Hi, our survey customers fly long pipeline and forest routes from places with no runway. I want us to build them a fixed-wing drone with two booms and a 3.6 m span. Four fixed rotors lift it, and a petrol engine behind the pod pushes it along. We ship it wired, with servos and avionics in. The customer adds lift motors, propellers, engine, cowling and lift battery. Expect about 120 a year.

It takes off at 40 kg at most, with 6 kg of payload on a 250 × 130 mm footprint and at least 10 litres of petrol. The wing must carry it from 25 m/s, top speed is 35 m/s, and it has to stand 3 g. It lands vertically on rough grass, so allow 2 g on the legs. Dust and light rain are normal. As we ship it, I want 16 kg. It must come apart for a van, with nothing longer than 3 m. The lift motors bolt on with four M4 on a 45 mm circle, pull up to 200 N each and turn 700 mm propellers. The engine has four M5 on a 70 mm square, its carburettor in the middle facing forward, and gives up to 120 N and 8 N m. The lift battery is 50 V, 5 kg and up to 220 × 190 mm. Servos run on 7.4 V.

We're a small workshop for drone airframes. We have no composite lay-up and no money for steel moulds, and hand hours are what we run out of first. Aim for about €6,000 in parts and labour per airframe.

---

**What 40 kg asks of the wing and rotors**

Forty kilograms weigh 392 N. A wing of 1.35 m² carries that at 25 m/s with a lift coefficient of 2 × 392 / (1.225 × 25² × 1.35) = 0.76, which is modest for a section with a flat underside. The centre wing has a chord of 420 mm, and the outer panels taper to 294 mm.

In hover each rotor gives 98 N, so 200 N motors leave a factor of two for control. The rotors stand 747 mm ahead of the wing's leading edge and 981 mm behind it. Their midpoint is 117 mm behind that edge, on the main spar, and the balance point has to be kept there. With the booms 635 mm from the middle, a 700 mm propeller clears the pod by 635 − 350 − 166 = 119 mm.

**Where to cut the aircraft, and what carries it**

| Choice | Option | Numbers | Verdict |
|---|---|---|---|
| Wing joints | Two halves, joined in the middle | 196 N × 0.83 m = 163 N m per g | loses |
| | Three panels, joined outside the booms | 113 N × 0.52 m = 59 N m per g | taken |
| Wing shell, 2.75 m² | Nylon, 1.1 mm, sintered | 3.0 kg | loses on cost |
| | ABS, 0.7 mm, on poured foam | 2.0 + 0.8 kg | taken |
| Boom tube | Round carbon, 30 × 27 | 134 mm², I = 13,700 mm⁴ | loses |
| | Rectangular carbon, 25 × 50 × 1 | 139 mm², I = 44,100 mm⁴ | taken |
| Stabiliser | Straight from boom to boom, 1,268 mm | 0.39 m² | loses |
| | Raised between leaning fins, 893 mm | 0.275 m² | taken |

Three panels also give both booms an unbroken centre wing to bolt to. The shorter stabiliser has a tail volume of 0.275 × 1.46 / (1.35 × 0.375) = 0.79. That is enough, and the longer one would add mass at the end that is already heavy.

Without lay-up, strength comes from bought carbon tubes. Formed skins give the shape, and in wing and stabiliser foam of 24 kg/m³ keeps them from wrinkling.

**Spars and plug-in panels**

The main spar is a 34 × 30.2 tube with a section modulus of 1,457 mm³. At 3 g, and without relief from the mass of wing and booms, it sees 3 × 163,000 / 1,457 = 336 MPa. The outer panels plug on with a 30 × 27 joiner, 299 mm deep in the spar. It sees 3 × 59,000 / 912 = 194 MPa. A 16 mm rear pin stops twist, and two draw latches hold each panel.

**Booms under one hard-pulling rotor**

At 200 N the front rotor bends the boom at its front clamp with 200 × 0.817 = 163 N m, or 93 MPa. The rectangular tube also clocks everything threaded on it. Each boom hangs on two M6 bolts 267 mm apart. If only the front rotor pulls, the rear bolt takes 200 × 817 / 267 = 612 N, and the front one 812 N.

**Legs for a 2 g touchdown**

Two sprung bows carry the pod. The rear one takes 55 % of the weight, so one foot takes 107 N per g. Rough grass makes it likely that one side lands alone, and at 2 g its rear foot then takes 4 × 107 = 428 N. At the bolt holes that gives 428 × 312 = 134 N m on a net 39 × 7 mm, or 419 MPa. 7075-T6 yields near 500 MPa. A 5 mm strip, enough for four feet together, would reach 822 MPa by the same sum and a 6 mm one 571 MPa, and 6061 would yield at 275 MPa. Metal of 7 mm has to be bent round 56 mm at the feet, and the two bows weigh 2.1 kg, 0.6 kg more than at 5 mm.

**Servos against air at 35 m/s**

As a cautious load I put the full 750 Pa on each surface.

| Surface | Needed | Rated | Stall |
|---|---|---|---|
| Aileron | 1.26 N m | 1.2 | 3.5 |
| Elevator, two servos | 2.1 N m | 2.4 | 7.0 |
| Rudder | 0.7 N m | 1.2 | 3.5 |

One standard 7.4 V servo with steel gears and two ball bearings serves everywhere, the throttle included. Arm and horn are both 24 mm long and the rod is 92 mm between centres, so the ratio is 1:1. The six servos of the control surfaces hang on flush covers that unscrew from outside; the throttle's has a mount in the pod.

**Keeping petrol, sparks and heat apart**

The carburettor breathes from a box between the firewall and a closed rear frame, 56 mm ahead of it. The tank stands ahead of that frame, and hoses and leads are sealed where they pass. The frame's top ends 2 mm under the wing, which would let petrol vapour into the box, so a sponge strip fills that gap and laps over the deck at both ends. Ahead of the frame the parting is not finished: the tank shares its room with the lift switch and fuses, and the 180 A wing plugs lie right above it. A vapour barrier or forced ventilation has to be worked out before release, and isn't in the model yet. The motor controllers hang in open troughs under the booms, in the rotors' wash, because a closed ABS shell would hold their heat.

**How the pieces are made at 120 a year**

| Pieces | Material | Process | What it asks of the shape |
|---|---|---|---|
| Pod, wing, boom and stabiliser skins | ABS, 0.7 to 1.5 mm | vacuum forming | halves that draw off; 1.5° draft on pod and booms |
| Frames, floors, most ribs, keels | birch plywood, 3 to 9 mm | laser | flat, with tabs and slots |
| Aileron and elevator spars | birch plywood, 3 mm | routing | long and flat |
| End ribs, fins, shoulders, wing tips, servo frames | PA12 | sintering | thin walls, ways out for powder |
| Control surfaces, nose strips | cedar | routing | plain wedges and laths |
| Boom clamps, hardpoints, wing blocks | 7075-T6 | milling | profiles cut from one side |
| Motor seats, bushes, ferrule | 6061-T6 | turning | round |
| Horns, port plate | 6061-T6 | laser, tapping | flat |
| Landing bows | 7075-T6 | laser, bending, rolling | 56 mm inside radius at the feet |
| Heat shield | stainless steel, 0.4 mm | laser | flat |
| Tank | HDPE | rotational moulding | even 2 mm wall, round edges |

Forming tools are cheap enough for 120 sets, and they replace hand-covering. Sintering is kept mostly for shapes that would otherwise take many pieces. Carbon tubes, servos, controllers, avionics, latches, hinges, straps, ceramic felt and connectors are bought.

**Leads that part with the airframe**

Every transport joint has a keyed plug. From the lift battery's switch, each side has a 150 A fuse, 16 mm² leads and 180 A plugs to its boom, and 10 mm² leads on to two 80 A controllers. The 7.4 V battery lies in the nose, where it helps the balance. Leads to the pod and booms have slack, so the wing can be lifted before they are unplugged. A button on the pod's side stops the servos, ignition and rotors.

**Building it and opening it again**

1. Build the firewall and rear frame, then the floors with tank and avionics. Close belly and deck round them, and glue the sponge strip on the rear frame.
2. Thread ribs and fittings on the centre spars, close the skins on their nose strips and pour the foam in a jig. Fix this centre wing on the pod.
3. Thread the boom fittings on each tube, close the shells, and add controllers, fin and shoulder.
4. Plug the booms on the stabiliser and bolt them under the wing. Add the outer panels last.

The wing comes off the pod with two thumb screws and two dowels. Battery and payload are reached through the hatch.

**Check against the brief**

The model that follows doesn't yet have two changes asked for from here on, the lower weight and the larger controllers. Both hold up its release. The two trestles named at the end aren't drawn in it either, and have to be there at the first delivery.

| Target | Verdict |
|---|---|
| 3.6 m span | met, 2 × 1,800 mm |
| 40 kg at take-off | missed with payload, lift battery and 10 litres aboard: 19.2 + 6 + 5 + 7.5 kg leaves 2.3 kg for engine, motors and propellers, which is too little; the 10 litres have to stay, and an airframe of 16 kg would leave 5.5 kg, to be checked against the real engine and motors |
| 6 kg payload, 250 × 130 mm | footprint met, on a 296 × 150 mm floor; nothing else would hold the load, so two straps are shipped wound through the floor's slots; they reach round a load 130 mm high, and it is to be tested |
| 10 litres | met, 11.4 litres brimful and about 10.6 up to the float vent's mouth |
| Flight from 25 m/s | to be tested |
| 35 m/s | to be tested; full aileron slightly exceeds the rated torque, for seconds at a time, so the servo's short-time rating has to cover 1.26 N m, or the throw must be limited at speed |
| 3 g | to be tested, with the main spar at 336 MPa |
| 2 g landing | to be tested, with the bow at 419 MPa when one side lands alone at 2 g; bows of 7 mm spring less than thinner ones, so a drop has to show that the landing stays within 2 g |
| Dust, light rain | to be tested; the servos have no seals of their own, and six of the seven sit behind slotted covers, so sealed ones must replace them if dust or water gets in; the carburettor's two air holes have no filter, and the buyer is still to be asked whether the engine brings one, and if not, the holes must get filters |
| 16 kg as shipped | missed, estimated 19.2 kg; a weight list, piece by piece, has to find 3.2 kg and whatever the larger controllers add, first in the tail, because a lighter pod tips back sooner, then in the pod's skins and plywood, with strength and balance worked out again |
| Nothing over 3 m | met; a boom with its fin and shoulder is 2.59 m |
| 200 N motors, 700 mm propellers | pattern met, with four 4.5 mm holes on a 45 mm circle; clearance met, with 119 mm to the pod and at least 1,414 − 981 − 350 = 83 mm to the fin at the propeller's height; 200 N takes 200^1.5 / √(2 × 1.225 × 0.385) = 2.9 kW even without losses, and 2.9 / (0.7 × 0.85) = 4.9 kW, or 98 A at 50 V, with a propeller at 70 % and a motor at 85 %. An 80 A controller's 4 kW misses that, so 120 A controllers must replace them, with their saddles, the lift battery's switch, fuses, plugs and leads worked out again; twelve cells run down to 3.5 V each give 42 V, and the same pull then takes 4.9 kW / 42 V = 117 A, so the 120 A are to be checked with the real motors; the nylon pedestals under the seats are to be tested |
| Engine | bolt pattern met, with four M5 nuts on a 70 mm square, but the firewall's cap is drilled through only when the engine is fitted, with the heat shield's four holes as a guide; 120 N and 8 N m to be tested |
| Lift battery | room met, with 232 mm between switch and stops and at least 280 mm between the longerons; its two straps are shipped wound through the floor's slots, and 5 kg at 3 g is to be tested |
| 7.4 V servos | nominal voltage met by a 2S battery; fully charged it gives 8.4 V, which the servo's data sheet has to allow before release |
| €6,000 | not costed; served by formed skins, laser-cut frames and bought tubes, but a priced parts list with the hours has to be drawn up before release |

Formed ABS, foam and plywood are heavier than laminate would be, and that is the price of having no lay-up. As shipped, the aircraft is also tail-heavy. It is estimated to tip back on a slope beyond 8°, or 5° with the hatch off, so we ship two plywood trestles with it, 416 mm high. They stand under the booms just behind the rear motor seats until the engine, motors and batteries are balanced. ABS and plywood are no fire barrier, so a stainless steel sheet of 0.4 mm covers the firewall, on 18 mm of ceramic felt. There is no felt under the engine's mount, where it would pack down and slacken the bolts, so the heat that the mount passes on is to be tested. Fluorosilicone holds sheet and felt, and closes the felt's edge against petrol, in which plain silicone would swell. The shield also has to hold an engine fire off the tank, which is to be tested, because the carburettor's opening and the fuel hoses go through it.

design.py (build123d, millimetres) builds the pieces and their assembly, and ends with product, the parts list, where each made piece names the folder of its shop programs. Its other words: bodies: what moves as one, the first standing still; joins: how the copies of a body hold; joints: a tree, each at 0 in the pose drawn; loops: pins that close a linkage; cables: drawn only; order: each copy with the way it comes from, and how far; show: about six seconds of the product at work; carries: the load of its use; yearly: how many are made in a year; spec: the ratings, loads, sizes and flows of such a product; drives: what moves each axis; tools: tool points with their payload. Part 1 of 4:

FILE: design.py
"""Twin-boom hybrid VTOL airframe of 3.6 m span, wired and with its servos and avionics, but without lift motors, propellers, engine and cowling.
Aircraft datum: x forward from the centre wing's leading edge, y to the left, z up from the floor. Handed pieces are drawn for the left side."""

import math
from bisect import bisect
from functools import cache
from types import SimpleNamespace

from build123d import *


FOIL_SKIN, BOOM_SKIN, POD_SKIN, HATCH_SKIN, CAP_SKIN, PRINT_WALL, TIP_WALL, FIN_WALL = 0.7, 1.0, 1.3, 1.0, 1.5, 1.1, 1.2, 1.4
BOND, DRAFT, EDGE = 0.15, 1.5, 1.0  # glue line, draft of the formed shells, half of a trailing edge
PARTING, WING_PARTING, STAB_PARTING = BOND / 2, 0.2, 0.4  # each shell stops short of its parting plane; the seam on a nose strip is filled
PLY, FRAME_PLY, THICK_PLY = 3, 4, 9
CLEAR = {2.2: 2.4, 3: 3.4, 3.5: 3.8, 4: 4.5, 5: 5.5, 6: 6.6}  # clearance holes
PILOT = {2.2: 1.75, 2.9: 2.3, 3.5: 2.8}  # holes for thread-forming screws

# Aerofoils: ordinates in per cent of the chord, where the straight run to the trailing edge begins, and its angle
INCIDENCE = 2.6
WING_TOP = (((1.25, 2.4), (5, 4.9), (10, 6.8), (20, 8.9), (30, 9.8), (40, 9.8), (50, 9.2), (60, 8.0)), 72, 11.5)
WING_BOTTOM = (((1.25, 1.6), (5, 2.9), (10, 3.5), (18, 3.8)), 28, INCIDENCE)  # flat and level behind the nose
TAIL_SIDE = (((1.25, 1.6), (5, 3.0), (10, 3.9), (20, 4.8), (30, 5.0), (40, 4.85), (50, 4.4), (60, 3.7)), 68, 5)
WING, TAIL = (WING_TOP, WING_BOTTOM), (TAIL_SIDE, TAIL_SIDE)

# Wing
HALF_SPAN, SPLIT_Y, TIP_Y, SEAM = 1800, 680, 1716, 0.3
ROOT_CHORD, TIP_CHORD, WING_Z, TIP_SETBACK, TIP_RISE = 420, 294, 518, 74, 30
TIP_ROWS = ((22, 3, 1, 2, 0.95, 0), (42, 11, 3, 5, 0.84, 4), (59, 26, 7, 11, 0.68, 12), (72, 48, 14, 23, 0.46, 28), (79, 76, 21, 36, 0.26, 44), (82.6, 108, 28, 48, 0.12, 58))  # out, nose back, nose up, tail up, thickness, cant
AILERON_Y, AILERON_CHORDS, AILERON_HORN_Y = 908, (76, 52), 1070
WING_LATCH_XS, KNOB, KNOB_D, KNOB_Z, BOOM_BOLT_X = (-59, -365), (-383, 83), 25, 559, -337

# Spars are carbon tubes (outside, bore, length)
MAIN_TUBE, JOINER, TIP_TUBE, REAR_TUBE, REAR_PIN = (34, 30.2, 1358), (30, 27, 750), (20, 17, 840), (20, 16.2, 1358), (16, 14, 310)
STAB_TUBES, STAB_STUBS, STUB_SEAT = ((16, 14.2, 892), (10, 8.2, 892)), ((14, 12, 128), (8, 6, 128)), 28  # the stubs are glued so deep in the shoulders, and slide in the spars
BOOM_TUBE, BOOM_TUBE_Z, LEAD_IN = (25, 50, 4.5, 1, 2250), 461, 0.4  # width, height, corner, wall and length; every tube's ends are chamfered
MAIN_SPAR, REAR_SPAR, TIP_SPAR = (-117, 552), (-285, 537), ((-160, 898, 550.5), (-160, 1738, 568))
JOINER_Y, REAR_PIN_Y = 380, 602
# Ribs, fittings and cable ways of the wing
CENTRE_RIB_YS, OUTER_RIB_YS, LOOM_X, LOOM_WAY = (67, 614.5), (AILERON_Y - PLY / 2, 1120), -198, (28, 528, 556)  # the way's width, floor and roof
CENTRE_HOLE_XS, OUTER_HOLE_XS = (-34, -160, -246, -314), ((-66, LOOM_X - 2, -246, -320), (-74, LOOM_X - 2, -244, -280))  # the foam runs through these holes in the ribs
NOSE_STRIP, FOAM_DENSITY = 5, 24  # depth of the strip that both skins lap on; grams a litre
END_RIB, SPIGOT, COLLAR = (2.5, 17, 31), 12, 2  # web, flange and latch pads of an end rib; lap of a printed joint; wall round a tube
DOWEL, DOWEL_Y, DOWEL_Z, DOWEL_OUT, DOWEL_NOTCH = (10, 60), 50, 538, 18, (12, 6)
LUG, LUG_THICK, HARDPOINT, BOLT_SEAT_Z = (-70, 539), 10, 14, 531
BUSH, BUSH_ZS, WAVE = (20, 12, 7), (525, 533), 0.5  # flange, body and bore; shoulder and top; a wave washer pressed flat
WING_SEAT_Z = WING_Z - 0.2  # bush and wing block meet under the wing's skin, clear of its scatter
PLUG, POWER_PLUG, PLUG_DROP, POD_PLUG_Y, SOCKET_PLATE = (22, 9, 10), (38, 20, 28), 18, 26, (56, 30)  # a plate's length and its tab's

# Pod: x, half width, bottom, top, fullness below and above the parting
POD_MID, POD_END, POD_NOSE, NOSE_DEPTH, BELLY_Z = 410, -412, 972, 240, 297
POD_ROWS = ((POD_END, 129, BELLY_Z, 517.5, 9, 9), (-270, 133, BELLY_Z, 517.5, 9, 8), (-140, 138, BELLY_Z, 543, 8, 4.2), (-40, 142, BELLY_Z, 569, 7.5, 2.7), (60, 146, BELLY_Z, 564, 7, 2.45),
            (200, 152, BELLY_Z, 556, 6, 2.4), (420, 161, 270, 556, 3.4, 2.35), (600, 166, 250, 556, 2.6, 2.3), (POD_NOSE - NOSE_DEPTH, 166, 246, 550, 2.4, 2.3))
HATCH_X, HATCH_RAKE, HATCH_LATCH_X = 282, 26, 352
FIREWALL_X, CAP_LAP, CAP_EDGE, ENGINE_BOX, ENGINE_Z, INTAKE_D = -433, 12, 6, (104, 108, 2 * THICK_PLY), 438, 36
FERRULE, FERRULE_Z = (50, 40, 34), 340  # flange, spigot, bore
HEAT_SHIELD, SHIELD_INSET = 0.4, 3.5  # the sheet's thickness; its edge stays clear of the cowling's wall
COWL_SCREWS, COWL_HOLE = ((-420, 329), (-420, 500)), 2.5
# Frames, floors and equipment of the pod
WING_WELL = (-398, 105)  # rear edge and least half width of the opening under the wing
REAR_FRAME_X, CRADLE_X, DOWEL_FRAME_X, FRONT_FRAME_X, HATCH_ARCH_X, BAY_FRAME_X, NOSE_FRAME_X = -372, -182, 4, 178, 380, 480, 780
FLOOR_Z, FLOOR_WIDTH, PAYLOAD_Z, BATTERY_Z, SHELF_Z, FRAME_RIM = 318, 150, 280, 330, 520, 16
LONGERON_INSETS, LONGERON_STEPS = ((-440, 18), (-368, 18), (-280, 12), (800, 12)), (8.5, 4.2, 1.6, 1.9)  # from the skin's outside to its inner edge; to its outer edge in firewall, cap, deck and hatch
BEARER_ZS, BEARER_TAB, BEARER_TAB_ZS, ENGINE_BOLTS = (310, 490), 30, (345, 460), 70
AIR_HOLE, AIR_HOLE_AT, DRAIN, DRAIN_XS, VENT_X = 22, (-386, 28), 4, (-250, -90, 80, 700), -5
BLOCK_WIDTH, BLOCK_LEDGE, BLOCK_SCREW_Z, BLOCK_SCREW_PITCH = 28, (14, 7), 497, 16
HATCH_PIN, HATCH_PIN_AT = (5, 20), (35, 397)
TANK, TANK_X, TANK_R, TANK_WALL, NECK, NECK_X = (332, 218, 168), -180, 18, 2, (34, 8, 24), -300  # 11 litres; neck: outside, height, mouth
STRAP, TANK_STRAP_XS, GUARD, GUARD_X, CLUNK, CLUNK_X = (20, 1.2), (-255, -90), (240, 180, 0.5), -152, (12, 16), -130
PORT_Y, PORT_PLATE, HOSE_HOLE, THROTTLE_HOLE, IGNITION_AT = 7, 5, 9, (5.5, -39, 368), (30, 495)
BATTERY, BATTERY_X, PACK_STOP, PACK_STRAP_XS = (46, 138, 38), 830, (12, 22), (290, 420)  # the stops and straps of the lift battery
PAYLOAD_STRAP_XS, STRAP_TURNS = (527, 737), 3  # the straps of payload and lift battery are shipped wound up in so many turns
TRAY, TRAY_X, TRAY_BOSS = (160, 144, 2), 93, 8
BOARD, BOARD_X, BOARD_HOLES = (64, 120, 1.6), 48, (56, 112)
BOARD_PLUGS = {"J1": (14.4, 46), "J2": (27, 1), "J3": (-23, 39), "J4": (-23, 12.5), "J5": (-23, -6), "J6": (-23, -32.5), "J7": (-23, -47), "J8": (0, -15), "J9": (17.08, -34)}  # their first pins
AUTOPILOT, AUTOPILOT_AT, DAMPER, STOP_BUTTON, STOP_AT = (44, 82, 24), (110, -26), 5, (19, 26), (150, 375)  # the stop button is on the left side, clear of all propellers
LIFT_SWITCH, LIFT_SWITCH_X, LIFT_TERMINALS = (44, 90, 22), 214, ((12, 28), (-10, 37))  # plus and minus of the left side
LIFT_FUSE, LIFT_FUSE_AT, FUSE_TERMINAL, BOOT, EAR = (22, 52, 18), (155, 36), 18, (13, 8), (7, 2)  # the rubber boot on a terminal; the ear that takes a unit's screw
GNSS_X, GNSS_STAND, RADIO_X, PITOT_X, THROTTLE_AT = 892, 42, 55, 560, (-391, -14, 445)

# Landing bows: half of the flat under the belly, radius and angle of the arch, flat and corner radius of a foot
BOW_XS, BOW_WIDTH, BOW_THICK, BOW_FLAT, BOW_R, BOW_ANGLE, FOOT_FLAT, FOOT_CORNER = (-340, 150), 50, 7, 65, 220, 86, 17, 14
# Equipped for flight it stands on a slope of 25 degrees. Bare, it is tail-heavy and tips back beyond 8, or 5 with the hatch off: its tail then wants a trestle
FOOT_R = 56  # eight times the thickness, the least that 7075-T6 of 7 mm bends to
GEAR_PLATE, GEAR_BOLTS, GEAR_NUT, KEEL_Y = (56, 124), (28, 84), (6.4, 8, 17, 1.2), 56  # the nut's barrel, its length, flange and its thickness

# Booms: x, half width, bottom, widest line, top, fullness below and above; the pylon is cut off under the wing
BOOM_Y, BOOM_Z, BOOM_JOINT_X, BOOM_FRONT_X, BOOM_NOSE_DEPTH, BOOM_TAIL_X, BOOM_TAIL_DEPTH, PYLON_TOP = 635, 455, -421, 690, 33, -1740, 32, 517.5
BOOM_SECTION = (28, 416, BOOM_Z, 495, 2.5, 2.5)
BOOM_ROWS = ((BOOM_TAIL_X + BOOM_TAIL_DEPTH, 11, 460, 484, 500, 2.3, 2.5), (-1625, 19, 444, 476, 500, 2.3, 2.5), (-1470, 26, 428, 464, 498, 2.4, 2.5), (-1350, 27.5, 420, 458, 495, 2.5, 2.5), (-1220, *BOOM_SECTION),
             (-640, *BOOM_SECTION), (-520, 28, 416, BOOM_Z, 501, 2.5, 2.7), (BOOM_JOINT_X, 28, 416, BOOM_Z, 517, 2.5, 3.2), (-330, 28, 416, BOOM_Z, 540, 2.5, 3.8), (-90, 28, 416, BOOM_Z, 540, 2.5, 3.8),
             (20, 28, 416, BOOM_Z, 508, 2.5, 2.9), (130, *BOOM_SECTION), (800, *BOOM_SECTION))
COUPLER_SCREWS = ((-443, 488), (-443, 446), (-549, 465))
SEAT_XS, SEAT_Z, SEAT_D, SEAT_PLATE, SEAT_SKIRT, SEAT_SCREW_Z = (747, -981), 502, 92, 4, (78, 71, 11), 492.5
SEAT_BORE, MOTOR_PCD, SEAT_SLOT = 20, 45, (32, 6, 44)  # 4 x M4 for the lift motor; slots: radius, width, angle
PEDESTAL, PEDESTAL_WALL = ((44, 498), (44, 488), (24, BOOM_Z)), 1.6  # radius and height of its corners
PEDESTAL_NOTCH = ((46, 510), (46, 490), (10, 456))
# Inside the booms
BOOM_TUBE_X, FORMER_XS, COUPLER_XS = -1500, (135, -1215), (-562, -400)
TAIL_WAY, POWER_WAY = (41, 6, 476), (24, 8, 426.5)  # width, height and level of the leads' ways, beside and under the tube
SEAM_STRIP, UPPER_STRIP_XS, LOWER_STRIP_XS = (175, 10, 1), (420, 232, -660, -1120, -1310), (420, 232, 44, -133, -310, -656, -1098)
CLAMP, CLAMP_NECK_Z, CLAMP_THREAD = (14, 3), 500, 16  # thickness and wall
ESC, ESC_XS, ESC_HOLES, ESC_Z, TROUGH, SADDLE_END = (80, 34, 18), (585, -819), (87, 33), 434.5, (132, 41, 429), 2.5  # the trough's length, width and rim
FIN_SOCKET_XS, TONGUE, TONGUE_X, TONGUE_Z, FIN_NOTCH_Z = (-1575, -1440), (60, 18), -1535, 452, 495.5

# Tail: one chord runs up the fins, round the shoulders and across the stabiliser
TAIL_CHORD, TAIL_FLAP, FIN_ROOT, FIN_LENGTH, FIN_CANT, FIN_SWEEP, SHOULDER_R = 308, 80, (-1431, 634, 503), 280, 19, 10.2, 102
SHOULDER_TURN = 90 - FIN_CANT
FIN_FLARE = ((-24, 5, 50, 1.3), (-12, 11, 36, 1.27), (0, 16, 17, 1.1), (14, FIN_CANT, 6, 1.02), (30, FIN_CANT, 1, 1))  # run, cant, nose forward, thickness
STAB_LATCH_XS = (-1537, -1677)
STAB_SPAR_XS, STAB_RIB_YS, STAB_LOOM_X, ELEVATOR_HORN_Y, RUDDER_HORN_RUN, FIN_WEB = (-1558, -1696), (-120, 120), -1612, 260, 150, 62

AILERON_THROW, ELEVATOR_THROW, RUDDER_THROW, THROTTLE_THROW = (20, 20), (20, 35), (25, 25), 75
AILERON_DROOPS, ELEVATOR_DROOP = (0, 19), 34
HORN_HOLE, HORN_HOLES = 2.2, ((-8, -6.5), (-8, 6.5), (-31, 0))  # pilot holes round each horn, for a screwed one as a field repair
# Pinned hinges, horns and servos lie on the under and inner faces
HINGE_DEPTH, HINGE_GAP, HINGE_LEAF, HINGE_SLOT, SLOT_CUTTER, SLOT_DEPTH, NOSE_LAND = 4.5, 1.2, (13, 16, 1.4), 1.5, 40, 15.5, 3
HINGE_BLOCK = (10, 21)
HORN_BALL, HORN_ROOT, HORN_KNEE, HORN_THICK, LINK, BALL_OFFSET, PUSHROD = (-5, -23.5), (-27, -9), -14, 3, 92, 7, 70
SERVO, SERVO_XS, SERVO_TOP, SERVO_LUG, SERVO_HOLES = (40, 20, 37.3), (-10, 30), -6, (-16, -13.5), ((-14, -5), (-14, 5), (34, -5), (34, 5))  # standard size, 48 x 10 hole pattern
SERVO_SOCKET, SERVO_SOCKET_X = (7, 4, 5), 25
COVER, COVER_MIDDLE, COVER_FACE, COVER_HOLES, BAY_RIM, BAY_DEPTH, BAY_WEB = (72, 64, 1.7), (10, -20), 11.8, (65, 57), 6, 5.5, 2.4
LATCH_SET, LATCH_HOLES, KEEPER_HOLES = (16, 8), ((-8, 0), (6, 0)), ((0, -7), (0, 7))  # middles of a latch and its keeper from the seam
LATCH_SCREW, LATCH_PAD = 9.5, 11  # length of their screws, and depth of the pads that take them


def sin(degrees):
    return math.sin(math.radians(degrees))


def cos(degrees):
    return math.cos(math.radians(degrees))


def tan(degrees):
    return math.tan(math.radians(degrees))


def twin(place):
    """The place on the right side that answers to one on the left."""
    plane = Plane(place)
    return Plane(*(Vector(v.X, -v.Y, v.Z) for v in (plane.origin, plane.x_dir, plane.z_dir))).location


def both(*places):
    return [*places, *map(twin, places)]


def steps(first, last, pitch):
    count = max(round(abs(last - first) / pitch), 1)
    return [first + (last - first) * k / count for k in range(count + 1)]


def crowded(first, last, pitch):
    """Stations that close up toward the first, which keeps a loft fair at its end."""
    way = math.copysign(1, last - first)
    return [*(first + way * run for run in (0, 5, 13, 24, 38, 56, 78)), *steps(first + way * 106, last, pitch)]


def eased(rows, x):
    """The row at x, on curves that pass through the rows and never overshoot them."""
    k = min(max(bisect([r[0] for r in rows], x) - 1, 0), len(rows) - 2)
    rates = [[(v - u) / (b[0] - a[0]) for u, v in zip(a, b)] for a, b in zip(rows, rows[1:])]
    slopes = [rates[0], *([2 * p * q / (p + q) if p * q > 0 else 0 for p, q in zip(a, b)] for a, b in zip(rates, rates[1:])), rates[-1]]
    h = rows[k + 1][0] - rows[k][0]
    t = (x - rows[k][0]) / h
    return [(1 + 2 * t) * (1 - t) ** 2 * a + t * (1 - t) ** 2 * h * p + t * t * (3 - 2 * t) * b + t * t * (t - 1) * h * q for a, b, p, q in zip(rows[k], rows[k + 1], slopes[k], slopes[k + 1])][1:]


def block(xs, ys, zs):
    return Solid.make_box(*(abs(b - a) for a, b in (xs, ys, zs)), Plane((min(xs), min(ys), min(zs))))


def rod(d, start, end):
    run = Vector(end) - Vector(start)
    return Solid.make_cylinder(d / 2, run.length, Plane(start, z_dir=run))


def spot(body, start, way, x_dir):
    """The place on a body's skin that a ray meets first, with z outward."""
    point, normal = min(body.find_intersection_points(Axis(start, way)), key=lambda hit: (hit[0] - Vector(start)).length)
    normal = -normal if normal.dot(Vector(way)) > 0 else normal
    return Plane(point, Vector(x_dir) - normal * normal.dot(Vector(x_dir)), normal).location


# ---------------------------------------------------------------- aerofoils

def foil_side(side, chord, inset, thick=1.0, end=None):
    """One side of an aerofoil, x aft and y outward: its curve from the nose, and the straight run to end."""
    table, straight, angle = side
    slope = tan(angle) * thick
    height = lambda u: EDGE + (chord - u) * slope
    stations = [0, *(s / 100 for s, _ in table), straight / 100]
    points = [(0, 0), *((s * chord / 100, h * thick * chord / 100) for s, h in table), (stations[-1] * chord, height(stations[-1] * chord))]
    roots = [s ** 0.5 for s in stations]
    curve = Edge.make_spline(points, [Vector(0, points[1][1] / roots[1]), Vector(1, -slope) * 2 * roots[-1] * chord], parameters=roots, scale=False)
    runs = [0.12 * k / 18 + 0.88 * (k / 18) ** 2.2 for k in range(19)]
    points = [curve.position_at(r) + curve.tangent_at(r).cross(Vector(0, 0, 1)) * inset for r in runs]
    curve = Edge.make_spline(points, [curve.tangent_at(r) * curve.length for r in (0, 1)], parameters=runs, scale=False)
    end = end or chord
    return curve, Edge.make_line(points[-1], (end, height(end) - inset * math.hypot(1, slope)))


def foil(shape, chord, inset=0.0, thick=1.0, end=None, blunt=0.0):
    """The whole section; blunt is the share of each curve that a flat nose cuts off."""
    upper, lower = ([curve.trim(blunt, 1) if blunt else curve, run] for curve, run in (foil_side(side, chord, inset, thick, end) for side in shape))
    lower = [edge.rotate(Axis.X, 180) for edge in lower]
    nose = [Edge.make_line(lower[0] @ 0, upper[0] @ 0)] if blunt else []
    return Wire([*upper, Edge.make_line(upper[1] @ 1, lower[1] @ 1), *lower[::-1], *nose])


def foil_skin(shape, chord, lower, parting):
    """The section of the upper or lower skin, which part at the chord."""
    outer, inner = ((curve.trim(parting / curve.length, 1), run) for curve, run in (foil_side(shape[lower], chord, inset) for inset in (0, FOIL_SKIN)))
    section = Wire([*outer, Edge.make_line(outer[1] @ 1, inner[1] @ 1), *inner[::-1], Edge.make_line(inner[0] @ 0, outer[0] @ 0)])
    return section.rotate(Axis.X, 180 * lower)


def wing_station(y):
    """The plane of the wing's section at y (origin at the nose, x aft, y up) and its chord."""
    out = max(y - SPLIT_Y, 0) / (TIP_Y - SPLIT_Y)
    chord = ROOT_CHORD + (TIP_CHORD - ROOT_CHORD) * out
    nose = (-TIP_SETBACK * out, y, WING_Z + TIP_RISE * out + chord * sin(INCIDENCE) + EDGE * cos(INCIDENCE))
    return Plane(nose, (-cos(INCIDENCE), 0, -sin(INCIDENCE)), (0, 1, 0)), chord


def wing_section(y, inset=0.0, short=0.0):
    plane, chord = wing_station(y)
    return plane * foil(WING, chord, inset, end=chord - short)


@cache
def wing_body(y0, y1, inset=0.0, short=0.0):
    return Solid.make_loft([wing_section(y, inset, short) for y in (y0, y1)], ruled=True)


def wing_skin(y0, y1, lower):
    """Ruled between its two ends; the straight runs are true planes."""
    ends = [plane * foil_skin(WING, chord, lower, WING_PARTING) for plane, chord in map(wing_station, (y0, y1))]
    sides = [Face(Wire.make_polygon([a @ 0, a @ 1, b @ 1, b @ 0])) if a.geom_type == GeomType.LINE and a.length > 2 * FOIL_SKIN else Face.make_surface_from_curves(a, b) for a, b in zip(*(end.edges() for end in ends))]
    return Solid(Shell([*sides, *map(Face, ends)]))


def tip_body(rows, inset=0.0, short=0.0, blunt=0.0):
    root, chord = wing_station(TIP_Y)
    sections = [root * foil(WING, chord, inset, 1, chord - short, blunt)]
    for out, back, nose_up, tail_up, thick, cant in rows:
        nose, tail = root.origin + (-back, out, nose_up), root.origin + root.x_dir * chord + (0, out, tail_up)
        length = (tail - nose).length
        sections.append(Plane(nose, tail - nose, Vector(0, 1, 0).rotate(Axis((0, 0, 0), nose - tail), cant)) * foil(WING, length, inset, thick, length - short, blunt))
    return Solid.make_loft(sections)


def tail_station(run, turned=0.0):
    """The plane of the tail's section (origin at the nose, x aft, y outward), run up the left fin and then turned round its shoulder."""
    cant = FIN_CANT + turned
    y = FIN_ROOT[1] - run * sin(FIN_CANT) + SHOULDER_R * (cos(cant) - cos(FIN_CANT))
    z = FIN_ROOT[2] + run * cos(FIN_CANT) + SHOULDER_R * (sin(cant) - sin(FIN_CANT))
    return Plane((FIN_ROOT[0] - (z - FIN_ROOT[2]) * tan(FIN_SWEEP), y, z), (-1, 0, 0), (0, sin(cant), -cos(cant)))


STAB_X, STAB_Y, STAB_Z = tail_station(FIN_LENGTH, SHOULDER_TURN).origin


def tail_section(station, inset=0.0, short=0.0):
    return station * foil(TAIL, TAIL_CHORD, inset, end=TAIL_CHORD - short)


def stab_station(y):
    return Plane((STAB_X, y, STAB_Z), (-1, 0, 0), (0, 1, 0))


@cache
def stab_body(y0, y1, inset=0.0, short=0.0):
    return Solid.make_loft([tail_section(stab_station(y), inset, short) for y in (y0, y1)], ruled=True)


def stab_skin(lower):
    return Solid.make_loft([stab_station(y) * foil_skin(TAIL, TAIL_CHORD, lower, STAB_PARTING) for y in (SEAM - STAB_Y, STAB_Y - SEAM)], ruled=True)


@cache
def fin_body(inset=0.0, short=0.0, past=0.0):
    """The left fin, whose root flares and turns upright into the boom."""
    sections = []
    for run, cant, forward, thick in (*FIN_FLARE, *((run, FIN_CANT, 0, 1) for run in (48, 70, *steps(100, FIN_LENGTH + past, 36)))):
        nose, chord = tail_station(run).origin + (forward, min(run, 0) * sin(FIN_CANT - cant), 0), TAIL_CHORD + forward
        sections.append(Plane(nose, (-1, 0, 0), (0, sin(cant), -cos(cant))) * foil(TAIL, chord, inset, thick * TAIL_CHORD / chord, chord - short))
    return Solid.make_loft(sections)


@cache
def shoulder_body(inset=0.0, short=0.0, shy=0.0):
    return Solid.make_loft([tail_section(tail_station(FIN_LENGTH, turned), inset, short) for turned in steps(shy, SHOULDER_TURN - shy, 8)])


# ---------------------------------------------------------------- pod and booms

def quarter(across, high, fullness, inset):
    """A quarter of a rounded section, from its parting line to its crown, leaning in by the draft."""
    def point(angle):
        c, s = abs(cos(angle)), abs(sin(angle))
        r = (c ** fullness + s ** fullness) ** (-1 / fullness)
        return Vector((across - tan(DRAFT) * high * r * s) * r * c, high * r * s)
    ways = [(point(angle), point(min(angle + 0.1, 90)) - point(max(angle - 0.1, 0))) for angle in steps(0, 90, 7.5)]
    points = [p + Vector(-way.Y, way.X).normalized() * inset for p, way in ways]
    return [(across - inset, 0), *((p.X, p.Y) for p in points[1:-1]), (0, points[-1].Y)]


def arch(first, second, place, size=1.0, past=0.0):
    """Two quarters as one curve; its ends reach past the parting by past, or stop short of it."""
    points = [(u * size, v * size) for u, v in (*first, *((-u, v) for u, v in second[-2::-1]))]
    points[0], points[-1] = (points[0][0], -past), (points[-1][0], -past)
    return Edge.make_spline([place(u, v) for u, v in points], parameters=list(range(len(points))))


def pod_arch(x, side, inset, past=0.0, size=1.0):
    width, bottom, top, *fullness = eased(POD_ROWS, min(x, POD_ROWS[-1][0]))
    points = quarter(width, top - POD_MID if side > 0 else POD_MID - bottom, fullness[side > 0], inset)
    return arch(points, points, lambda u, v: Vector(x, u, POD_MID + side * v), size, past)


def pod_stations(x0, x1, inset):
    """Stations and their scale, closing in the round nose if x1 is None."""
    start = POD_ROWS[-1][0]
    nose = [] if x1 else [(start + (NOSE_DEPTH - inset) * sin(a), cos(a)) for a in (*steps(8, 80, 8), 85, 88.5)]
    return [*((x, 1.0) for x in (crowded(x0, start, 32) if x0 < 0 else steps(x0, x1 or start, 18))), *nose][::-1]


def closed(curve):
    return Wire([curve, Edge.make_line(curve @ 1, curve @ 0)])


def half_shell(outer, inner):
    """The wall between two runs of arches, from front to rear, which close in a small flat at one end."""
    skins = [Shell.make_loft([Wire([curve]) for curve in run]).face() for run in (outer, inner)]
    if outer[0].length < outer[-1].length:
        outer, inner = outer[::-1], inner[::-1]
    lips = [Edge.make_line(outer[0] @ end, inner[0] @ end) for end in (0, 1)]
    chords = [Edge.make_line(run[-1] @ 0, run[-1] @ 1) for run in (outer, inner)]
    rim = [edge for skin in skins for edge in skin.edges() if abs((edge @ 1 - edge @ 0).X) > 1]
    outlines = ([*rim, *lips, *chords], [outer[0], inner[0], *lips], [outer[-1], chords[0]], [inner[-1], chords[1]])
    return Solid(Shell([*skins, *(Face(Wire(edges)) for edges in outlines)]))


@cache
def pod_half(side, x0, x1=None, inset=0.0):
    """The pod above (1) or below (-1) its parting; with inset, the room in it."""
    return Solid.make_loft([closed(pod_arch(x, side, inset, 0.3 * size * bool(inset), size)) for x, size in pod_stations(x0, x1, inset)])


def pod_size(x, inset):
    return math.sqrt(1 - (max(x - POD_ROWS[-1][0], 0) / (NOSE_DEPTH - inset)) ** 2)


def pod_section(x, inset):
    return Wire([pod_arch(x, side, inset, size=pod_size(x, inset)) for side in (1, -1)])


def boom_arch(x, side, inset, past=0.0, size=1.0):
    width, bottom, mid, top, below, above = eased(BOOM_ROWS, max(x, BOOM_ROWS[0][0]))
    return arch(quarter(top - mid, width, above, inset), quarter(mid - bottom, width, below, inset), lambda u, v: Vector(x, side * v, mid + u), size, past)


def boom_stations(x0, x1, inset):
    """Stations and their scale, from the round tail if x0 is None."""
    start = BOOM_ROWS[0][0]
    if not x1:
        return [*((x, 1.0) for x in steps(x0, SEAT_XS[0], 14)), *((SEAT_XS[0] + (BOOM_NOSE_DEPTH - inset) * sin(a), cos(a)) for a in (18, 36, 52, 66, 78, 86))]
    if x0:
        return [(x, 1.0) for x in (crowded(x0, x1, 32) if x1 - x0 > 500 else steps(x0, x1, 14))]
    tail = [(start - (BOOM_TAIL_DEPTH - inset) * sin(a), cos(a)) for a in (78, 64, 49, 33, 17)]
    return [*tail, *((x, 1.0) for x in (*(start + run for run in (0, 11, 24, 40, 60, 85)), *crowded(x1, start + 115, 36)[::-1]))][::-1]


@cache
def boom_half(side, x0, x1, inset=0.0):
    """The left (1) or right (-1) half of a boom about its own middle plane; with inset, the room in it."""
    return Solid.make_loft([closed(boom_arch(x, side, inset, 0.3 * size if inset else -PARTING, size)) for x, size in boom_stations(x0, x1, inset)])


def boom_section(x, inset, size=1.0):
    return Wire([boom_arch(x, side, inset, size=size) for side in (1, -1)])


@cache
def boom_body(x0, x1, inset=0.0):
    return Solid.make_loft([boom_section(x, inset, size) for x, size in boom_stations(x0, x1, inset)])


def flat(shape, plane):
    """A wire or face that lies parallel to a plane, as a face in the plane's own x and y."""
    face = plane.to_local_coords(shape if isinstance(shape, Face) else Face(shape))
    face = face.translate((0, 0, -face.center().Z))
    return face if face.normal_at().Z > 0 else -face


def frame_outline(x, slack=0.0, thick=FRAME_PLY):
    return flat(pod_section(x + thick / 2, POD_SKIN + BOND + slack), Plane.YZ)


def pod_half_width(x, z, inset):
    """How far from the middle the pod's upper skin passes through the height z."""
    width, _, top, _, fullness = eased(POD_ROWS, x)
    rise = (z - POD_MID) / (top - POD_MID - inset)
    return (width - inset - tan(DRAFT) * (z - POD_MID)) * (1 - rise ** fullness) ** (1 / fullness) if rise < 1 else 0


def pod_side(x, inset):
    """How far from the middle the pod's parting lies, less inset."""
    return (eased(POD_ROWS, min(max(x, POD_END), POD_ROWS[-1][0]))[0] - inset) * pod_size(x, inset)


def belly_z(x, y):
    """The height at which a piece is glued on the belly's inside."""
    inset = POD_SKIN + BOND
    curve = pod_arch(x, -1, inset, size=pod_size(x, inset))
    return curve.distance_to_with_closest_points(Edge.make_line((x, y, 0), (x, y, POD_MID)))[1].Z


@cache
def wing_well():
    """The deck's opening seen from above: it laps over the wing's nose and runs back under the wing."""
    plane, chord = wing_station(0)
    upper, lower = (foil_side(side, chord, -0.8)[0] for side in WING)
    over = [plane.from_local_coords(upper.position_at(run / upper.length)) for run in range(90, 2, -1)]
    over = [(p.X, width) for p in over if (width := pod_half_width(p.X, p.Z, POD_SKIN)) > 16]
    under = [plane.from_local_coords(lower.rotate(Axis.X, 180).position_at(run / lower.length)) for run in (0, 5, 11, 20, 34, 55, 85)]
    half = [*over[::4], *((p.X, pod_half_width(p.X, p.Z, 0)) for p in under)]
    half += [(x, pod_half_width(x, WING_Z - 0.8, 0)) for x in (-120, -160, -200)]
    with BuildSketch() as well:
        with BuildLine():
            edge = Spline(*((x, -y) for x, y in half[::-1]), *half)
            FilletPolyline(edge @ 1, WING_WELL, (WING_WELL[0], -WING_WELL[1]), edge @ 0, radius=6)
        make_face()
    return well.sketch.face()


HATCH_CUT = Plane((HATCH_X, 0, POD_MID), (0, 1, 0), (cos(HATCH_RAKE), 0, sin(HATCH_RAKE)))


# ---------------------------------------------------------------- control surfaces, servos and latches

def flap(shape, ends, horn_at, end_gap, throw, hinges):
    """A control surface between two sections (plane, chord, its own chord). Its frame lies on the hinge line at the horn: x forward, y along the hinge, z out of the unbroken face."""
    face = lambda plane, chord, ahead, side: plane.from_local_coords((chord - ahead, side * (EDGE + ahead * tan(shape[side < 0][2]))))
    noses, tails = ([face(plane, chord, own * part, 1) for plane, chord, own in ends] for part in (1, 0))
    along = (noses[1] - noses[0]).normalized()
    up = along.cross(tails[0] - noses[0]).normalized()
    frame = Plane(noses[0] + (noses[1] - noses[0]) * horn_at - up * HINGE_DEPTH, along.cross(up), up)
    a, b, c = (frame.to_local_coords(face(*ends[k][:2], ahead, -1)) for k, ahead in ((0, 0), (0, 50), (1, 0)))
    noses, tails = ([frame.to_local_coords(p) for p in points] for points in (noses, tails))
    outline = [(-HINGE_GAP, noses[0].Y + end_gap), (tails[0].X, tails[0].Y + end_gap), (tails[1].X, tails[1].Y - end_gap), (-HINGE_GAP, noses[1].Y - end_gap)]
    stations = steps(noses[0].Y + 45, noses[1].Y - 45, (noses[1].Y - noses[0].Y - 90) / (len(hinges) - 1))
    return SimpleNamespace(frame=frame, outline=outline, span=(noses[0].Y, noses[1].Y), under=Plane(a, b - a, (b - a).cross(c - a)), throw=throw, hinges=[y + shift for y, shift in zip(stations, hinges)])


AILERON = flap(WING, [(*wing_station(y), own) for y, own in zip((AILERON_Y, TIP_Y), AILERON_CHORDS)], (AILERON_HORN_Y - AILERON_Y) / (TIP_Y - AILERON_Y), 1.5, AILERON_THROW, (0,) * 6)
ELEVATOR = flap(TAIL, [(stab_station(y), TAIL_CHORD, TAIL_FLAP) for y in (-STAB_Y, STAB_Y)], 0.5, 1.5, ELEVATOR_THROW, (0,) * 6)
RUDDER = flap(TAIL, [(tail_station(run), TAIL_CHORD, TAIL_FLAP) for run in (FIN_LENGTH, -1)], 1 - RUDDER_HORN_RUN / FIN_LENGTH, 2.5, RUDDER_THROW, (0, 30, 0))


def under_z(surface, x, y):
    """The height of a control surface's under face in its own frame."""
    point, normal = surface.under.origin, surface.under.z_dir
    return point.Z - ((x - point.X) * normal.X + (y - point.Y) * normal.Y) / normal.Z


def fixed_face(surface, ahead=0.0):
    """The face of the fixed part that a control surface is hinged to; its normal points forward."""
    return Plane(surface.frame.from_local_coords((HINGE_GAP + ahead, 0, 0)), surface.frame.y_dir, surface.frame.x_dir)


def servo_place(horn, body, sunk):
    """Where the servo of a horn lies: z along its shaft, y out through its cover, which is flush with the skin."""
    frame = Plane(horn)
    skin = Plane(spot(body, frame.from_local_coords((LINK + COVER_MIDDLE[0], COVER_MIDDLE[1], -80)), frame.z_dir, frame.x_dir))
    out = (skin.z_dir - frame.y_dir * skin.z_dir.dot(frame.y_dir)).normalized()
    drop, forward = (skin.origin - frame.origin).dot(out) - COVER_FACE - sunk, out.cross(frame.y_dir)
    return Plane(frame.origin + out * drop + forward * math.sqrt(LINK ** 2 - drop ** 2), forward, frame.y_dir).location


ELEVATOR_HORN = ELEVATOR.frame.location * Pos(0, ELEVATOR_HORN_Y, 0)
AILERON_SERVO = servo_place(AILERON.frame.location, wing_body(SPLIT_Y, TIP_Y), 0)
ELEVATOR_SERVO = servo_place(ELEVATOR_HORN, stab_body(-STAB_Y, STAB_Y), 0.2)
RUDDER_SERVO = servo_place(RUDDER.frame.location, fin_body(), 0.2)
THROTTLE_SERVO = Plane(THROTTLE_AT, (0, -1, 0), (0, 0, 1)).location  # upright, so that it lifts out when the wing is off
COVER_PLANE = Plane((COVER_MIDDLE[0], COVER_FACE, COVER_MIDDLE[1]), (1, 0, 0), (0, 1, 0))  # in the servo's frame, z outward
COVER_SCREWS = [COVER_PLANE.location * Pos(x * COVER_HOLES[0] / 2, y * COVER_HOLES[1] / 2) for x in (-1, 1) for y in (-1, 0, 1)]  # the middle pair stands at the servo's posts


def linkage(horn, servo, droop, right):
    """The places in one parallel linkage: servo arm, pushrod and horn."""
    horn, axis = horn * Rot(0, -droop, 0), Plane(servo).z_dir
    lever = (horn * Pos(HORN_BALL[0], 0, HORN_BALL[1])).position - horn.position
    run = (servo.position - horn.position).normalized()
    studs = [Plane(origin + lever, way, axis).location for origin, way in ((servo.position, -run), (horn.position, run))]
    places = dict(horn=horn, servo=servo, arm=Plane(servo.position, lever, axis).location, arm_stud=studs[0], horn_stud=studs[1], rod=studs[1] * Pos((LINK + PUSHROD) / 2, 0, BALL_OFFSET) * Rot(0, 90, 0))
    return SimpleNamespace(**{name: twin(place) if right else place for name, place in places.items()})


LINKAGES = [linkage(horn, servo, droops[right], right) for horn, servo, droops in
            ((AILERON.frame.location, AILERON_SERVO, AILERON_DROOPS), (ELEVATOR_HORN, ELEVATOR_SERVO, (ELEVATOR_DROOP,) * 2), (RUDDER.frame.location, RUDDER_SERVO, (0, 0))) for right in (0, 1)]


def latch_places(bodies, seam, across, way):
    """A draw latch on the first body and its keeper on the second, bedded on sealant across a seam that a ray along way meets."""
    return [spot(body, Vector(seam) + Vector(across) * reach, way, across) * Pos(0, 0, BOND) for body, reach in zip(bodies, (-LATCH_SET[0], LATCH_SET[1]))]


WING_LATCHES = [latch_places((wing_body(0, SPLIT_Y), wing_body(SPLIT_Y, TIP_Y)), (x, SPLIT_Y, 700), (0, 1, 0), (0, 0, -1)) for x in WING_LATCH_XS]
STAB_LATCHES = [latch_places((stab_body(-STAB_Y, STAB_Y), shoulder_body()), (x, STAB_Y, 900), (0, 1, 0), (0, 0, -1)) for x in STAB_LATCH_XS]
HATCH_LATCHES = [latch_places((pod_half(-1, POD_END), pod_half(1, POD_END)), (HATCH_LATCH_X, 200, POD_MID), (0, 0, 1), (0, -1, 0))]


def latch_screws(latches, keeper):
    """The places on the skin of the screws of these latches (0) or of their keepers (1)."""
    return [pair[keeper] * Pos(*hole) for pair in latches for hole in (LATCH_HOLES, KEEPER_HOLES)[keeper]]


@cache
def coupler_screws(side):
    return [spot(boom_half(side, None, BOOM_JOINT_X - SEAM), (x, 50 * side, z), (0, -side, 0), (1, 0, 0)) * Pos(0, 0, PARTING) for x, z in COUPLER_SCREWS]


def bores(places, d, depth, proud=2.0):
    """Drilled holes that enter at these places."""
    return [place * rod(d, (0, 0, proud), (0, 0, -depth)) for place in places]


def handed(part):
    with BuildPart() as other:
        add(part.mirror(Plane.XZ))
    return other.part


def laid_flat(part, place):
    """A leaning piece in a frame of its own, in which it takes the least room."""
    with BuildPart() as level:
        add(Plane(place).to_local_coords(part))
    return level.part


# ---------------------------------------------------------------- centre wing

RIB_INSET = FOIL_SKIN + BOND


def wing_depth(x, y):
    """The heights of the wing's lower and upper faces."""
    body = wing_body(0, SPLIT_Y) if y < SPLIT_Y else wing_body(SPLIT_Y, TIP_Y)
    return sorted(point.Z for point, _ in body.find_intersection_points(Axis((x, y, 0), (0, 0, 1))))


def rib_holes(xs, y):
    """Round holes (x, z, diameter) on the wing's middle line that leave a rim."""
    return [(x, round((low + high) / 2), 2 * round((high - low) / 2 - 8)) for x in xs for low, high in [wing_depth(x, y)]]


def round_holes(holes):
    """Sketch step: holes of two coordinates and a diameter."""
    for u, v, d in holes:
        with Locations((u, v)):
            Circle(d / 2, mode=Mode.SUBTRACT)


def window(width, sill, lintel, radius, middle=0):
    """Sketch step: an opening in a rib or frame."""
    with Locations((middle, (sill + lintel) / 2)):
        RectangleRounded(width, lintel - sill, radius, mode=Mode.SUBTRACT)


def tube_hole(at, tube):
    """Sketch step: the glued seat of a tube."""
    with Locations(at):
        Circle(tube[0] / 2 + BOND, mode=Mode.SUBTRACT)


def spar_rod(at, d, y0, y1):
    return rod(d, (at[0], y0, at[1]), (at[0], y1, at[1]))


CHORD_PLANE = Plane(wing_station(0)[0].origin, (cos(INCIDENCE), 0, sin(INCIDENCE)), wing_station(0)[0].y_dir)


UPPER_FLAT = Plane(spot(wing_body(-SPLIT_Y, SPLIT_Y), (KNOB[0], 0, 700), (0, 0, -1), (1, 0, 0)))


def dowel_notches(x):
    """Sketch step: the wing's dowels pass through its nose at x."""
    with Locations((x, DOWEL_Y), (x, -DOWEL_Y)):
        RectangleRounded(2 * DOWEL_NOTCH[1], DOWEL_NOTCH[0], 2.5)


@cache
def centre_upper_openings():
    """Square to the skin's straight run: for the bushes, the booms' bolts and the dowels."""
    with BuildSketch(UPPER_FLAT) as openings:
        for (x, y), d in ((KNOB, BUSH[0] + 1.6), ((BOOM_BOLT_X, BOOM_Y), 14)):
            with Locations(*(((x - KNOB[0]) / UPPER_FLAT.x_dir.X, side * y) for side in (1, -1))):
                Circle(d / 2)
        dowel_notches(UPPER_FLAT.to_local_coords(CHORD_PLANE.origin).X)
    return openings.sketch


@cache
def centre_lower_openings():
    """For the dowels, the bushes, the boom's two clamps and its plug, and the plugs from the pod"""
    with BuildSketch(Plane.XY.offset(WING_Z)) as openings:
        dowel_notches(0)
        for side in (1, -1):
            with Locations((LOOM_X, side * POD_PLUG_Y)):
                RectangleRounded(POWER_PLUG[1] + 3, POWER_PLUG[0] + 3, 2.5)
            with Locations((KNOB[0], side * KNOB[1])):
                Circle(BUSH[1] / 2 + 0.4)
            with Locations((BOOM_BOLT_X, side * BOOM_Y)):
                RectangleRounded(CLAMP[0] + 3, HARDPOINT + 3, 2.5)
            with Locations((LUG[0], side * BOOM_Y)):
                RectangleRounded(CLAMP[0] + 3, LUG_THICK + 3, 2.5)
            with Locations((LOOM_X, side * BOOM_Y)):
                RectangleRounded(POWER_PLUG[0] + 3, POWER_PLUG[1] + 3, 2.5)
    return openings.sketch


def make_centre_upper_skin():
    with BuildPart() as skin:
        add(wing_skin(-SPLIT_Y, SPLIT_Y, False))
        extrude(centre_upper_openings(), 100, both=True, mode=Mode.SUBTRACT)
        add(bores(both(*latch_screws(WING_LATCHES, 0)), CLEAR[2.2], 3), mode=Mode.SUBTRACT)
    return skin.part


def make_centre_lower_skin():
    with BuildPart() as skin:
        add(wing_skin(-SPLIT_Y, SPLIT_Y, True))
        extrude(centre_lower_openings(), 30, both=True, mode=Mode.SUBTRACT)
    return skin.part


SOCKET_PLATE_Z = WING_Z + RIB_INSET


def make_centre_rib():
    with BuildPart() as rib:
        with BuildSketch(Plane.XZ):
            add(flat(wing_section(0, RIB_INSET, 24), Plane.XZ))
            tube_hole(MAIN_SPAR, MAIN_TUBE)
            tube_hole(REAR_SPAR, REAR_TUBE)
            round_holes(rib_holes(CENTRE_HOLE_XS, 1))
            window(*LOOM_WAY, 3, LOOM_X)
            with Locations((LOOM_X, SOCKET_PLATE_Z)):
                Rectangle(SOCKET_PLATE[1] + 2 * BOND, 2 * (PLY + BOND), mode=Mode.SUBTRACT)
        extrude(amount=PLY / 2, both=True)
    return rib.part


def socket_plate(ys, tab_ys, socket_ys, size):
    """Lies on the lower skin and is tabbed under the ribs, which take the push on a plug."""
    with BuildPart() as plate:
        with BuildSketch():
            for length, (y0, y1) in zip(SOCKET_PLATE, (ys, tab_ys)):
                with Locations((0, (y0 + y1) / 2)):
                    Rectangle(length, y1 - y0)
            with Locations(*((0, y) for y in socket_ys)):
                Rectangle(size[0] + 2 * BOND, size[1] + 2 * BOND, mode=Mode.SUBTRACT)
        extrude(amount=PLY)
    return plate.part


def make_wing_socket_plate():
    inner, outer = CENTRE_RIB_YS[0] - PLY / 2 - BOND, CENTRE_RIB_YS[0] + PLY / 2
    return socket_plate((-inner, inner), (-outer, outer), (POD_PLUG_Y, -POD_PLUG_Y), POWER_PLUG[1::-1])


def make_boom_socket_plate():
    rib, flange = CENTRE_RIB_YS[1] - BOOM_Y, SPLIT_Y - END_RIB[1] - BOND - BOOM_Y
    return socket_plate((rib + PLY / 2 + BOND, flange), (rib - PLY / 2, flange), (0,), POWER_PLUG)


def nose_plane(first, last):
    """The back of the strip in the nose between two sections: x along the span, z forward."""
    along = last.origin - first.origin
    return Plane(first.from_local_coords((NOSE_STRIP, 0)), along, along.cross(first.y_dir))


CENTRE_BAY = (CENTRE_RIB_YS[0] + PLY / 2 + BOND, CENTRE_RIB_YS[1] - PLY / 2 - BOND)
CENTRE_NOSE = nose_plane(*(wing_station(y)[0] for y in CENTRE_BAY))


def nose_strip(body, plane):
    """Both skins are glued on it, so that their seam is lapped."""
    with BuildPart() as strip:
        add(body)
        split(bisect_by=plane)
    return laid_flat(strip.part, plane.location)


def make_centre_nose_strip():
    return nose_strip(wing_body(*CENTRE_BAY, RIB_INSET, 24), CENTRE_NOSE)


def rib_room(y, holes):
    """What a rib takes from the foam, which runs on through its holes."""
    half = PLY / 2 + BOND
    return block((-2000, 10), (y - half, y + half), (500, 900)).cut(*(spar_rod((x, z), d - 2 * BOND, y - PLY, y + PLY) for x, z, d in holes))


def make_centre_foam():
    """Poured into the closed wing in its jig; it keeps the skins from wrinkling and ties them to the spars. The card sleeves that keep its hollows free are left out"""
    end, gap, (width, *heights) = CENTRE_BAY[1], 2 * BOND, LOOM_WAY
    left = [rib_room(CENTRE_RIB_YS[0], rib_holes(CENTRE_HOLE_XS, 1)), block((-430, KNOB[0] + 26 + BOND), (CENTRE_RIB_YS[0], 2 * KNOB[1] - CENTRE_RIB_YS[0]), (500, 600)),
            *(Pos(0, DOWEL_Y, 0) * part for part in dowel_rib_blank(BOND))]
    with BuildPart() as foam:
        add(wing_body(-end, end, RIB_INSET, 24))
        split(bisect_by=CENTRE_NOSE.offset(-BOND), keep=Keep.BOTTOM)
        add([spar_rod(at, tube[0] + gap, -SPLIT_Y, SPLIT_Y) for at, tube in ((MAIN_SPAR, MAIN_TUBE), (REAR_SPAR, REAR_TUBE))], mode=Mode.SUBTRACT)
        add([*left, *(room.mirror(Plane.XZ) for room in left)], mode=Mode.SUBTRACT)
        add(block((LOOM_X - width / 2, LOOM_X + width / 2), (-SPLIT_Y, SPLIT_Y), heights), mode=Mode.SUBTRACT)
        add(block((LOOM_X - SOCKET_PLATE[0] / 2 - 0.5, LOOM_X + SOCKET_PLATE[0] / 2 + 0.5), (-CENTRE_RIB_YS[0], CENTRE_RIB_YS[0]), (500, heights[1] + 1)), mode=Mode.SUBTRACT)
    return foam.part


def end_rib(body, y, inward, short, tubes, latches, keeper, plug, windows):
    """A flanged rib at a transport joint, with collars for the tubes, pads for the latches and a seat for the plug."""
    web, flange, pad = (y + inward * size for size in END_RIB)
    beyond = pad + inward
    kept = [spar_rod(at, tube[0] + 2 * COLLAR, y, flange) for at, tube in tubes]
    kept += [pair[keeper] * block((-17, 17) if not keeper else (-10, 6), (-11.5, 11.5), (3, -LATCH_PAD)) for pair in latches]
    kept += [block((plug[0] - PLUG[0] / 2 - 2, plug[0] + PLUG[0] / 2 + 2), (y, y + inward * PLUG[2]), (plug[1] - PLUG[1] / 2 - 2, plug[1] + PLUG[1] / 2 + 2))]
    with BuildPart() as rib:
        add(body(*sorted((y, pad)), RIB_INSET, short))
        add(body(*sorted((web, beyond)), RIB_INSET + 1.4, short + 2).cut(*kept), mode=Mode.SUBTRACT)
        add(block((-2000, 10), (flange, beyond), (500, 900)).cut(*kept), mode=Mode.SUBTRACT)
        with BuildSketch(Plane.XZ.offset(-y)):
            for at, tube in tubes:
                with Locations(at):
                    Circle(tube[0] / 2 + BOND)
            with Locations(plug):
                Rectangle(PLUG[0] + 2 * BOND, PLUG[1] + 2 * BOND)
            for x, z, d in windows:
                with Locations((x, z)):
                    Circle(d / 2)
        extrude(amount=40, both=True, mode=Mode.SUBTRACT)
        add(bores(latch_screws(latches, keeper), PILOT[2.2], LATCH_SCREW), mode=Mode.SUBTRACT)
    return rib.part


WING_PLUG_AT = (LOOM_X, 543)
WING_WINDOWS = ((LUG[0], LUG[1], 20), (-32, 540, 20), (-160, 545, 32), (-240, 540, 28), (-322, 532, 14))


@cache
def make_centre_end_rib_left():
    return end_rib(wing_body, SPLIT_Y, -1, 40, ((MAIN_SPAR, MAIN_TUBE), (REAR_SPAR, REAR_TUBE)), WING_LATCHES, 0, WING_PLUG_AT, WING_WINDOWS)


def make_centre_end_rib_right():
    return handed(make_centre_end_rib_left())


def dowel_rib_blank(grow=0.0):
    """Its web, its collar on the main spar and its boss for the dowel."""
    return [block((-142 - grow, 5), (-3 - grow, 3 + grow), (510, 580)), spar_rod(MAIN_SPAR, MAIN_TUBE[0] + 2 * (COLLAR + grow), -10 - grow, 10 + grow),
            rod(DOWEL[0] + 8 + 2 * grow, (2, 0, DOWEL_Z), (DOWEL_OUT - DOWEL[1] - 3 - grow, 0, DOWEL_Z))]


def make_dowel_rib():
    """Carries a wing dowel back to the main spar."""
    with BuildPart() as rib:
        add(dowel_rib_blank())
        add(wing_body(-12, 12, RIB_INSET, 100), mode=Mode.INTERSECT)
        add([spar_rod(MAIN_SPAR, MAIN_TUBE[0] + 2 * BOND, -12, 12), rod(DOWEL[0] + 2 * BOND, (5, 0, DOWEL_Z), (DOWEL_OUT - DOWEL[1], 0, DOWEL_Z))], mode=Mode.SUBTRACT)
        add([block((-5, 5), (-12, 12), (500, 600)), spar_rod((-72, DOWEL_Z + 5), 30, -12, 12)], mode=Mode.SUBTRACT)
    return rib.part


def make_bush_wedge():
    """Fills the trailing edge round a thumb screw's bush."""
    half = KNOB[1] - CENTRE_RIB_YS[0] - PLY / 2
    with BuildPart() as wedge:
        add(wing_body(-half, half, RIB_INSET, 18))
        split(bisect_by=Plane.YZ.offset(KNOB[0] + 26), keep=Keep.BOTTOM)
        add([rod(BUSH[1] + 2 * BOND, (KNOB[0], 0, 510), (KNOB[0], 0, 540)), rod(BUSH[0] + 0.6, (KNOB[0], 0, BUSH_ZS[0]), (KNOB[0], 0, 540))], mode=Mode.SUBTRACT)
    return wedge.part


def turned(*corners):
    """A round piece from the corners (radius, z) of its half section."""
    with BuildPart() as piece:
        with BuildSketch(Plane.XZ):
            Polygon(*corners, align=None)
        revolve(axis=Axis.Z)
    return piece.part

def make_bush():
    flange, body, bore = (d / 2 for d in BUSH)
    shoulder, top = (z - WING_SEAT_Z for z in BUSH_ZS)
    return turned((bore, 0), (body - 0.5, 0), (body, 0.5), (body, shoulder), (flange, shoulder), (flange, top - 1), (flange - 1, top), (bore, top))


STUD = SimpleNamespace(tip=-30, thread=-13, collar=(11, 2.5), neck=(8, 15), top=24)  # z = 0 on the bush


def make_knob_stud():
    (collar, collar_top), (neck, neck_top) = STUD.collar, STUD.neck
    return turned((0, STUD.tip), (2.3, STUD.tip), (3, STUD.tip + 0.7), (3, 0), (collar / 2, 0), (collar / 2, collar_top), (neck / 2, collar_top), (neck / 2, neck_top), (3, neck_top), (3, STUD.top - 0.7), (2.3, STUD.top), (0, STUD.top))


def link_face(a, ra, b, rb):
    """The four-sided face between the outer tangents of two circles."""
    a, b = Vector(a), Vector(b)
    turn = math.degrees(math.acos((ra - rb) / (b - a).length))
    ways = [(b - a).normalized().rotate(Axis.Z, angle) for angle in (-turn, turn)]
    return Face(Wire.make_polygon([a + ways[0] * ra, b + ways[0] * rb, b + ways[1] * rb, a + ways[1] * ra]))


def make_front_hardpoint():
    """Glued on the main spar; the boom's lug is bolted to its side."""
    ring = MAIN_TUBE[0] / 2 + 3.2
    eye = ring - MAIN_SPAR[1] + LUG[1]
    with BuildPart() as fitting:
        with BuildSketch(Plane.XZ):
            with Locations(MAIN_SPAR):
                Circle(ring)
            with Locations(LUG):
                Circle(eye)
            add(link_face(MAIN_SPAR, ring, LUG, eye))
            with Locations(MAIN_SPAR):
                Circle(MAIN_TUBE[0] / 2 + 0.1, mode=Mode.SUBTRACT)
            with Locations(LUG):
                Circle(3, mode=Mode.SUBTRACT)
        extrude(amount=HARDPOINT / 2, both=True)
    return fitting.part


def make_rear_hardpoint():
    """Glued on the rear spar; the boom's bolt draws the rear clamp up against its tail, metal on metal."""
    (x, z), floor, r = REAR_SPAR, WING_Z + RIB_INSET, REAR_TUBE[0] / 2
    with BuildPart() as fitting:
        with BuildSketch(Plane.XZ) as side:
            Polygon((BOOM_BOLT_X - 10, floor), (x + r + 3, floor), (x + r + 3, z + r + 3), (x - r + 2, z + r + 3), (BOOM_BOLT_X + 12, BOLT_SEAT_Z), (BOOM_BOLT_X - 10, BOLT_SEAT_Z), align=None)
            fillet(side.vertices().group_by(Axis.Y)[-1], 11)
            fillet(side.vertices().sort_by_distance((BOOM_BOLT_X + 12, BOLT_SEAT_Z, 0))[0], 6)
            with Locations(REAR_SPAR):
                Circle(r + 0.1, mode=Mode.SUBTRACT)
        extrude(amount=HARDPOINT / 2, both=True)
        add(rod(CLEAR[6], (BOOM_BOLT_X, 0, WING_Z), (BOOM_BOLT_X, 0, BOLT_SEAT_Z + 1)), mode=Mode.SUBTRACT)
    return fitting.part


# ---------------------------------------------------------------- outer wings and control surfaces

def bay_opening(servo):
    """The cut-out of a skin for a servo's cover."""
    with BuildSketch(Plane(servo * COVER_PLANE.location)) as opening:
        RectangleRounded(COVER[0] + 1, COVER[1] + 1, 4)
    return opening.sketch


def aileron_bay(lower):
    """All that lies behind the aileron's fixed face; each skin is cut square."""
    face = fixed_face(AILERON)
    if lower:
        ends = [AILERON.frame.from_local_coords((HINGE_GAP, y, under_z(AILERON, HINGE_GAP, y))) for y in AILERON.span]
        face = Plane(ends[0], z_dir=(ends[1] - ends[0]).cross(Vector(0, 0, 1)))
    return block((-2000, 0), (AILERON_Y, HALF_SPAN), (500, 900)).split(face, Keep.BOTTOM)


@cache
def make_outer_upper_skin_left():
    with BuildPart() as skin:
        add(wing_skin(SPLIT_Y + SEAM, TIP_Y, False))
        add(aileron_bay(False), mode=Mode.SUBTRACT)
        add(bores(latch_screws(WING_LATCHES, 1), CLEAR[2.2], 3), mode=Mode.SUBTRACT)
    return skin.part


def make_outer_upper_skin_right():
    return handed(make_outer_upper_skin_left())


@cache
def make_outer_lower_skin_left():
    with BuildPart() as skin:
        add(wing_skin(SPLIT_Y + SEAM, TIP_Y, True))
        add(aileron_bay(True), mode=Mode.SUBTRACT)
        extrude(bay_opening(AILERON_SERVO), 5, both=True, mode=Mode.SUBTRACT)
    return skin.part


def make_outer_lower_skin_right():
    return handed(make_outer_lower_skin_left())


@cache
def make_root_rib_left():
    return end_rib(wing_body, SPLIT_Y + SEAM, 1, 40, ((MAIN_SPAR, JOINER), (REAR_SPAR, REAR_PIN)), WING_LATCHES, 1, WING_PLUG_AT, WING_WINDOWS)


def make_root_rib_right():
    return handed(make_root_rib_left())


def tip_spar_at(y):
    (x, y0, z0), (_, y1, z1) = TIP_SPAR
    return x, z0 + (z1 - z0) * (y - y0) / (y1 - y0)


OUTER_BAY = (SPLIT_Y + SEAM + END_RIB[1] + BOND, TIP_Y - SPIGOT - BOND)
OUTER_NOSE = nose_plane(*(wing_station(y)[0] for y in OUTER_BAY))


def outer_rib(k, tubes):
    """The first runs to the trailing edge, the second to the aileron's spar."""
    y = OUTER_RIB_YS[k]
    outline = Face(wing_section(y, RIB_INSET + 0.05, 24)).split(OUTER_NOSE.offset(-0.2), Keep.BOTTOM)
    with BuildPart() as rib:
        with BuildSketch(Plane.XZ):
            add(flat(outline.split(fixed_face(AILERON, PLY + 0.1)) if k else outline, Plane.XZ))
            for at, tube in (*tubes, (tip_spar_at(y), TIP_TUBE)):
                tube_hole(at, tube)
            round_holes(rib_holes(OUTER_HOLE_XS[k], y))
        extrude(amount=PLY / 2, both=True)
    return rib.part


def make_aileron_rib():
    return outer_rib(0, ((MAIN_SPAR, JOINER), (REAR_SPAR, REAR_PIN)))
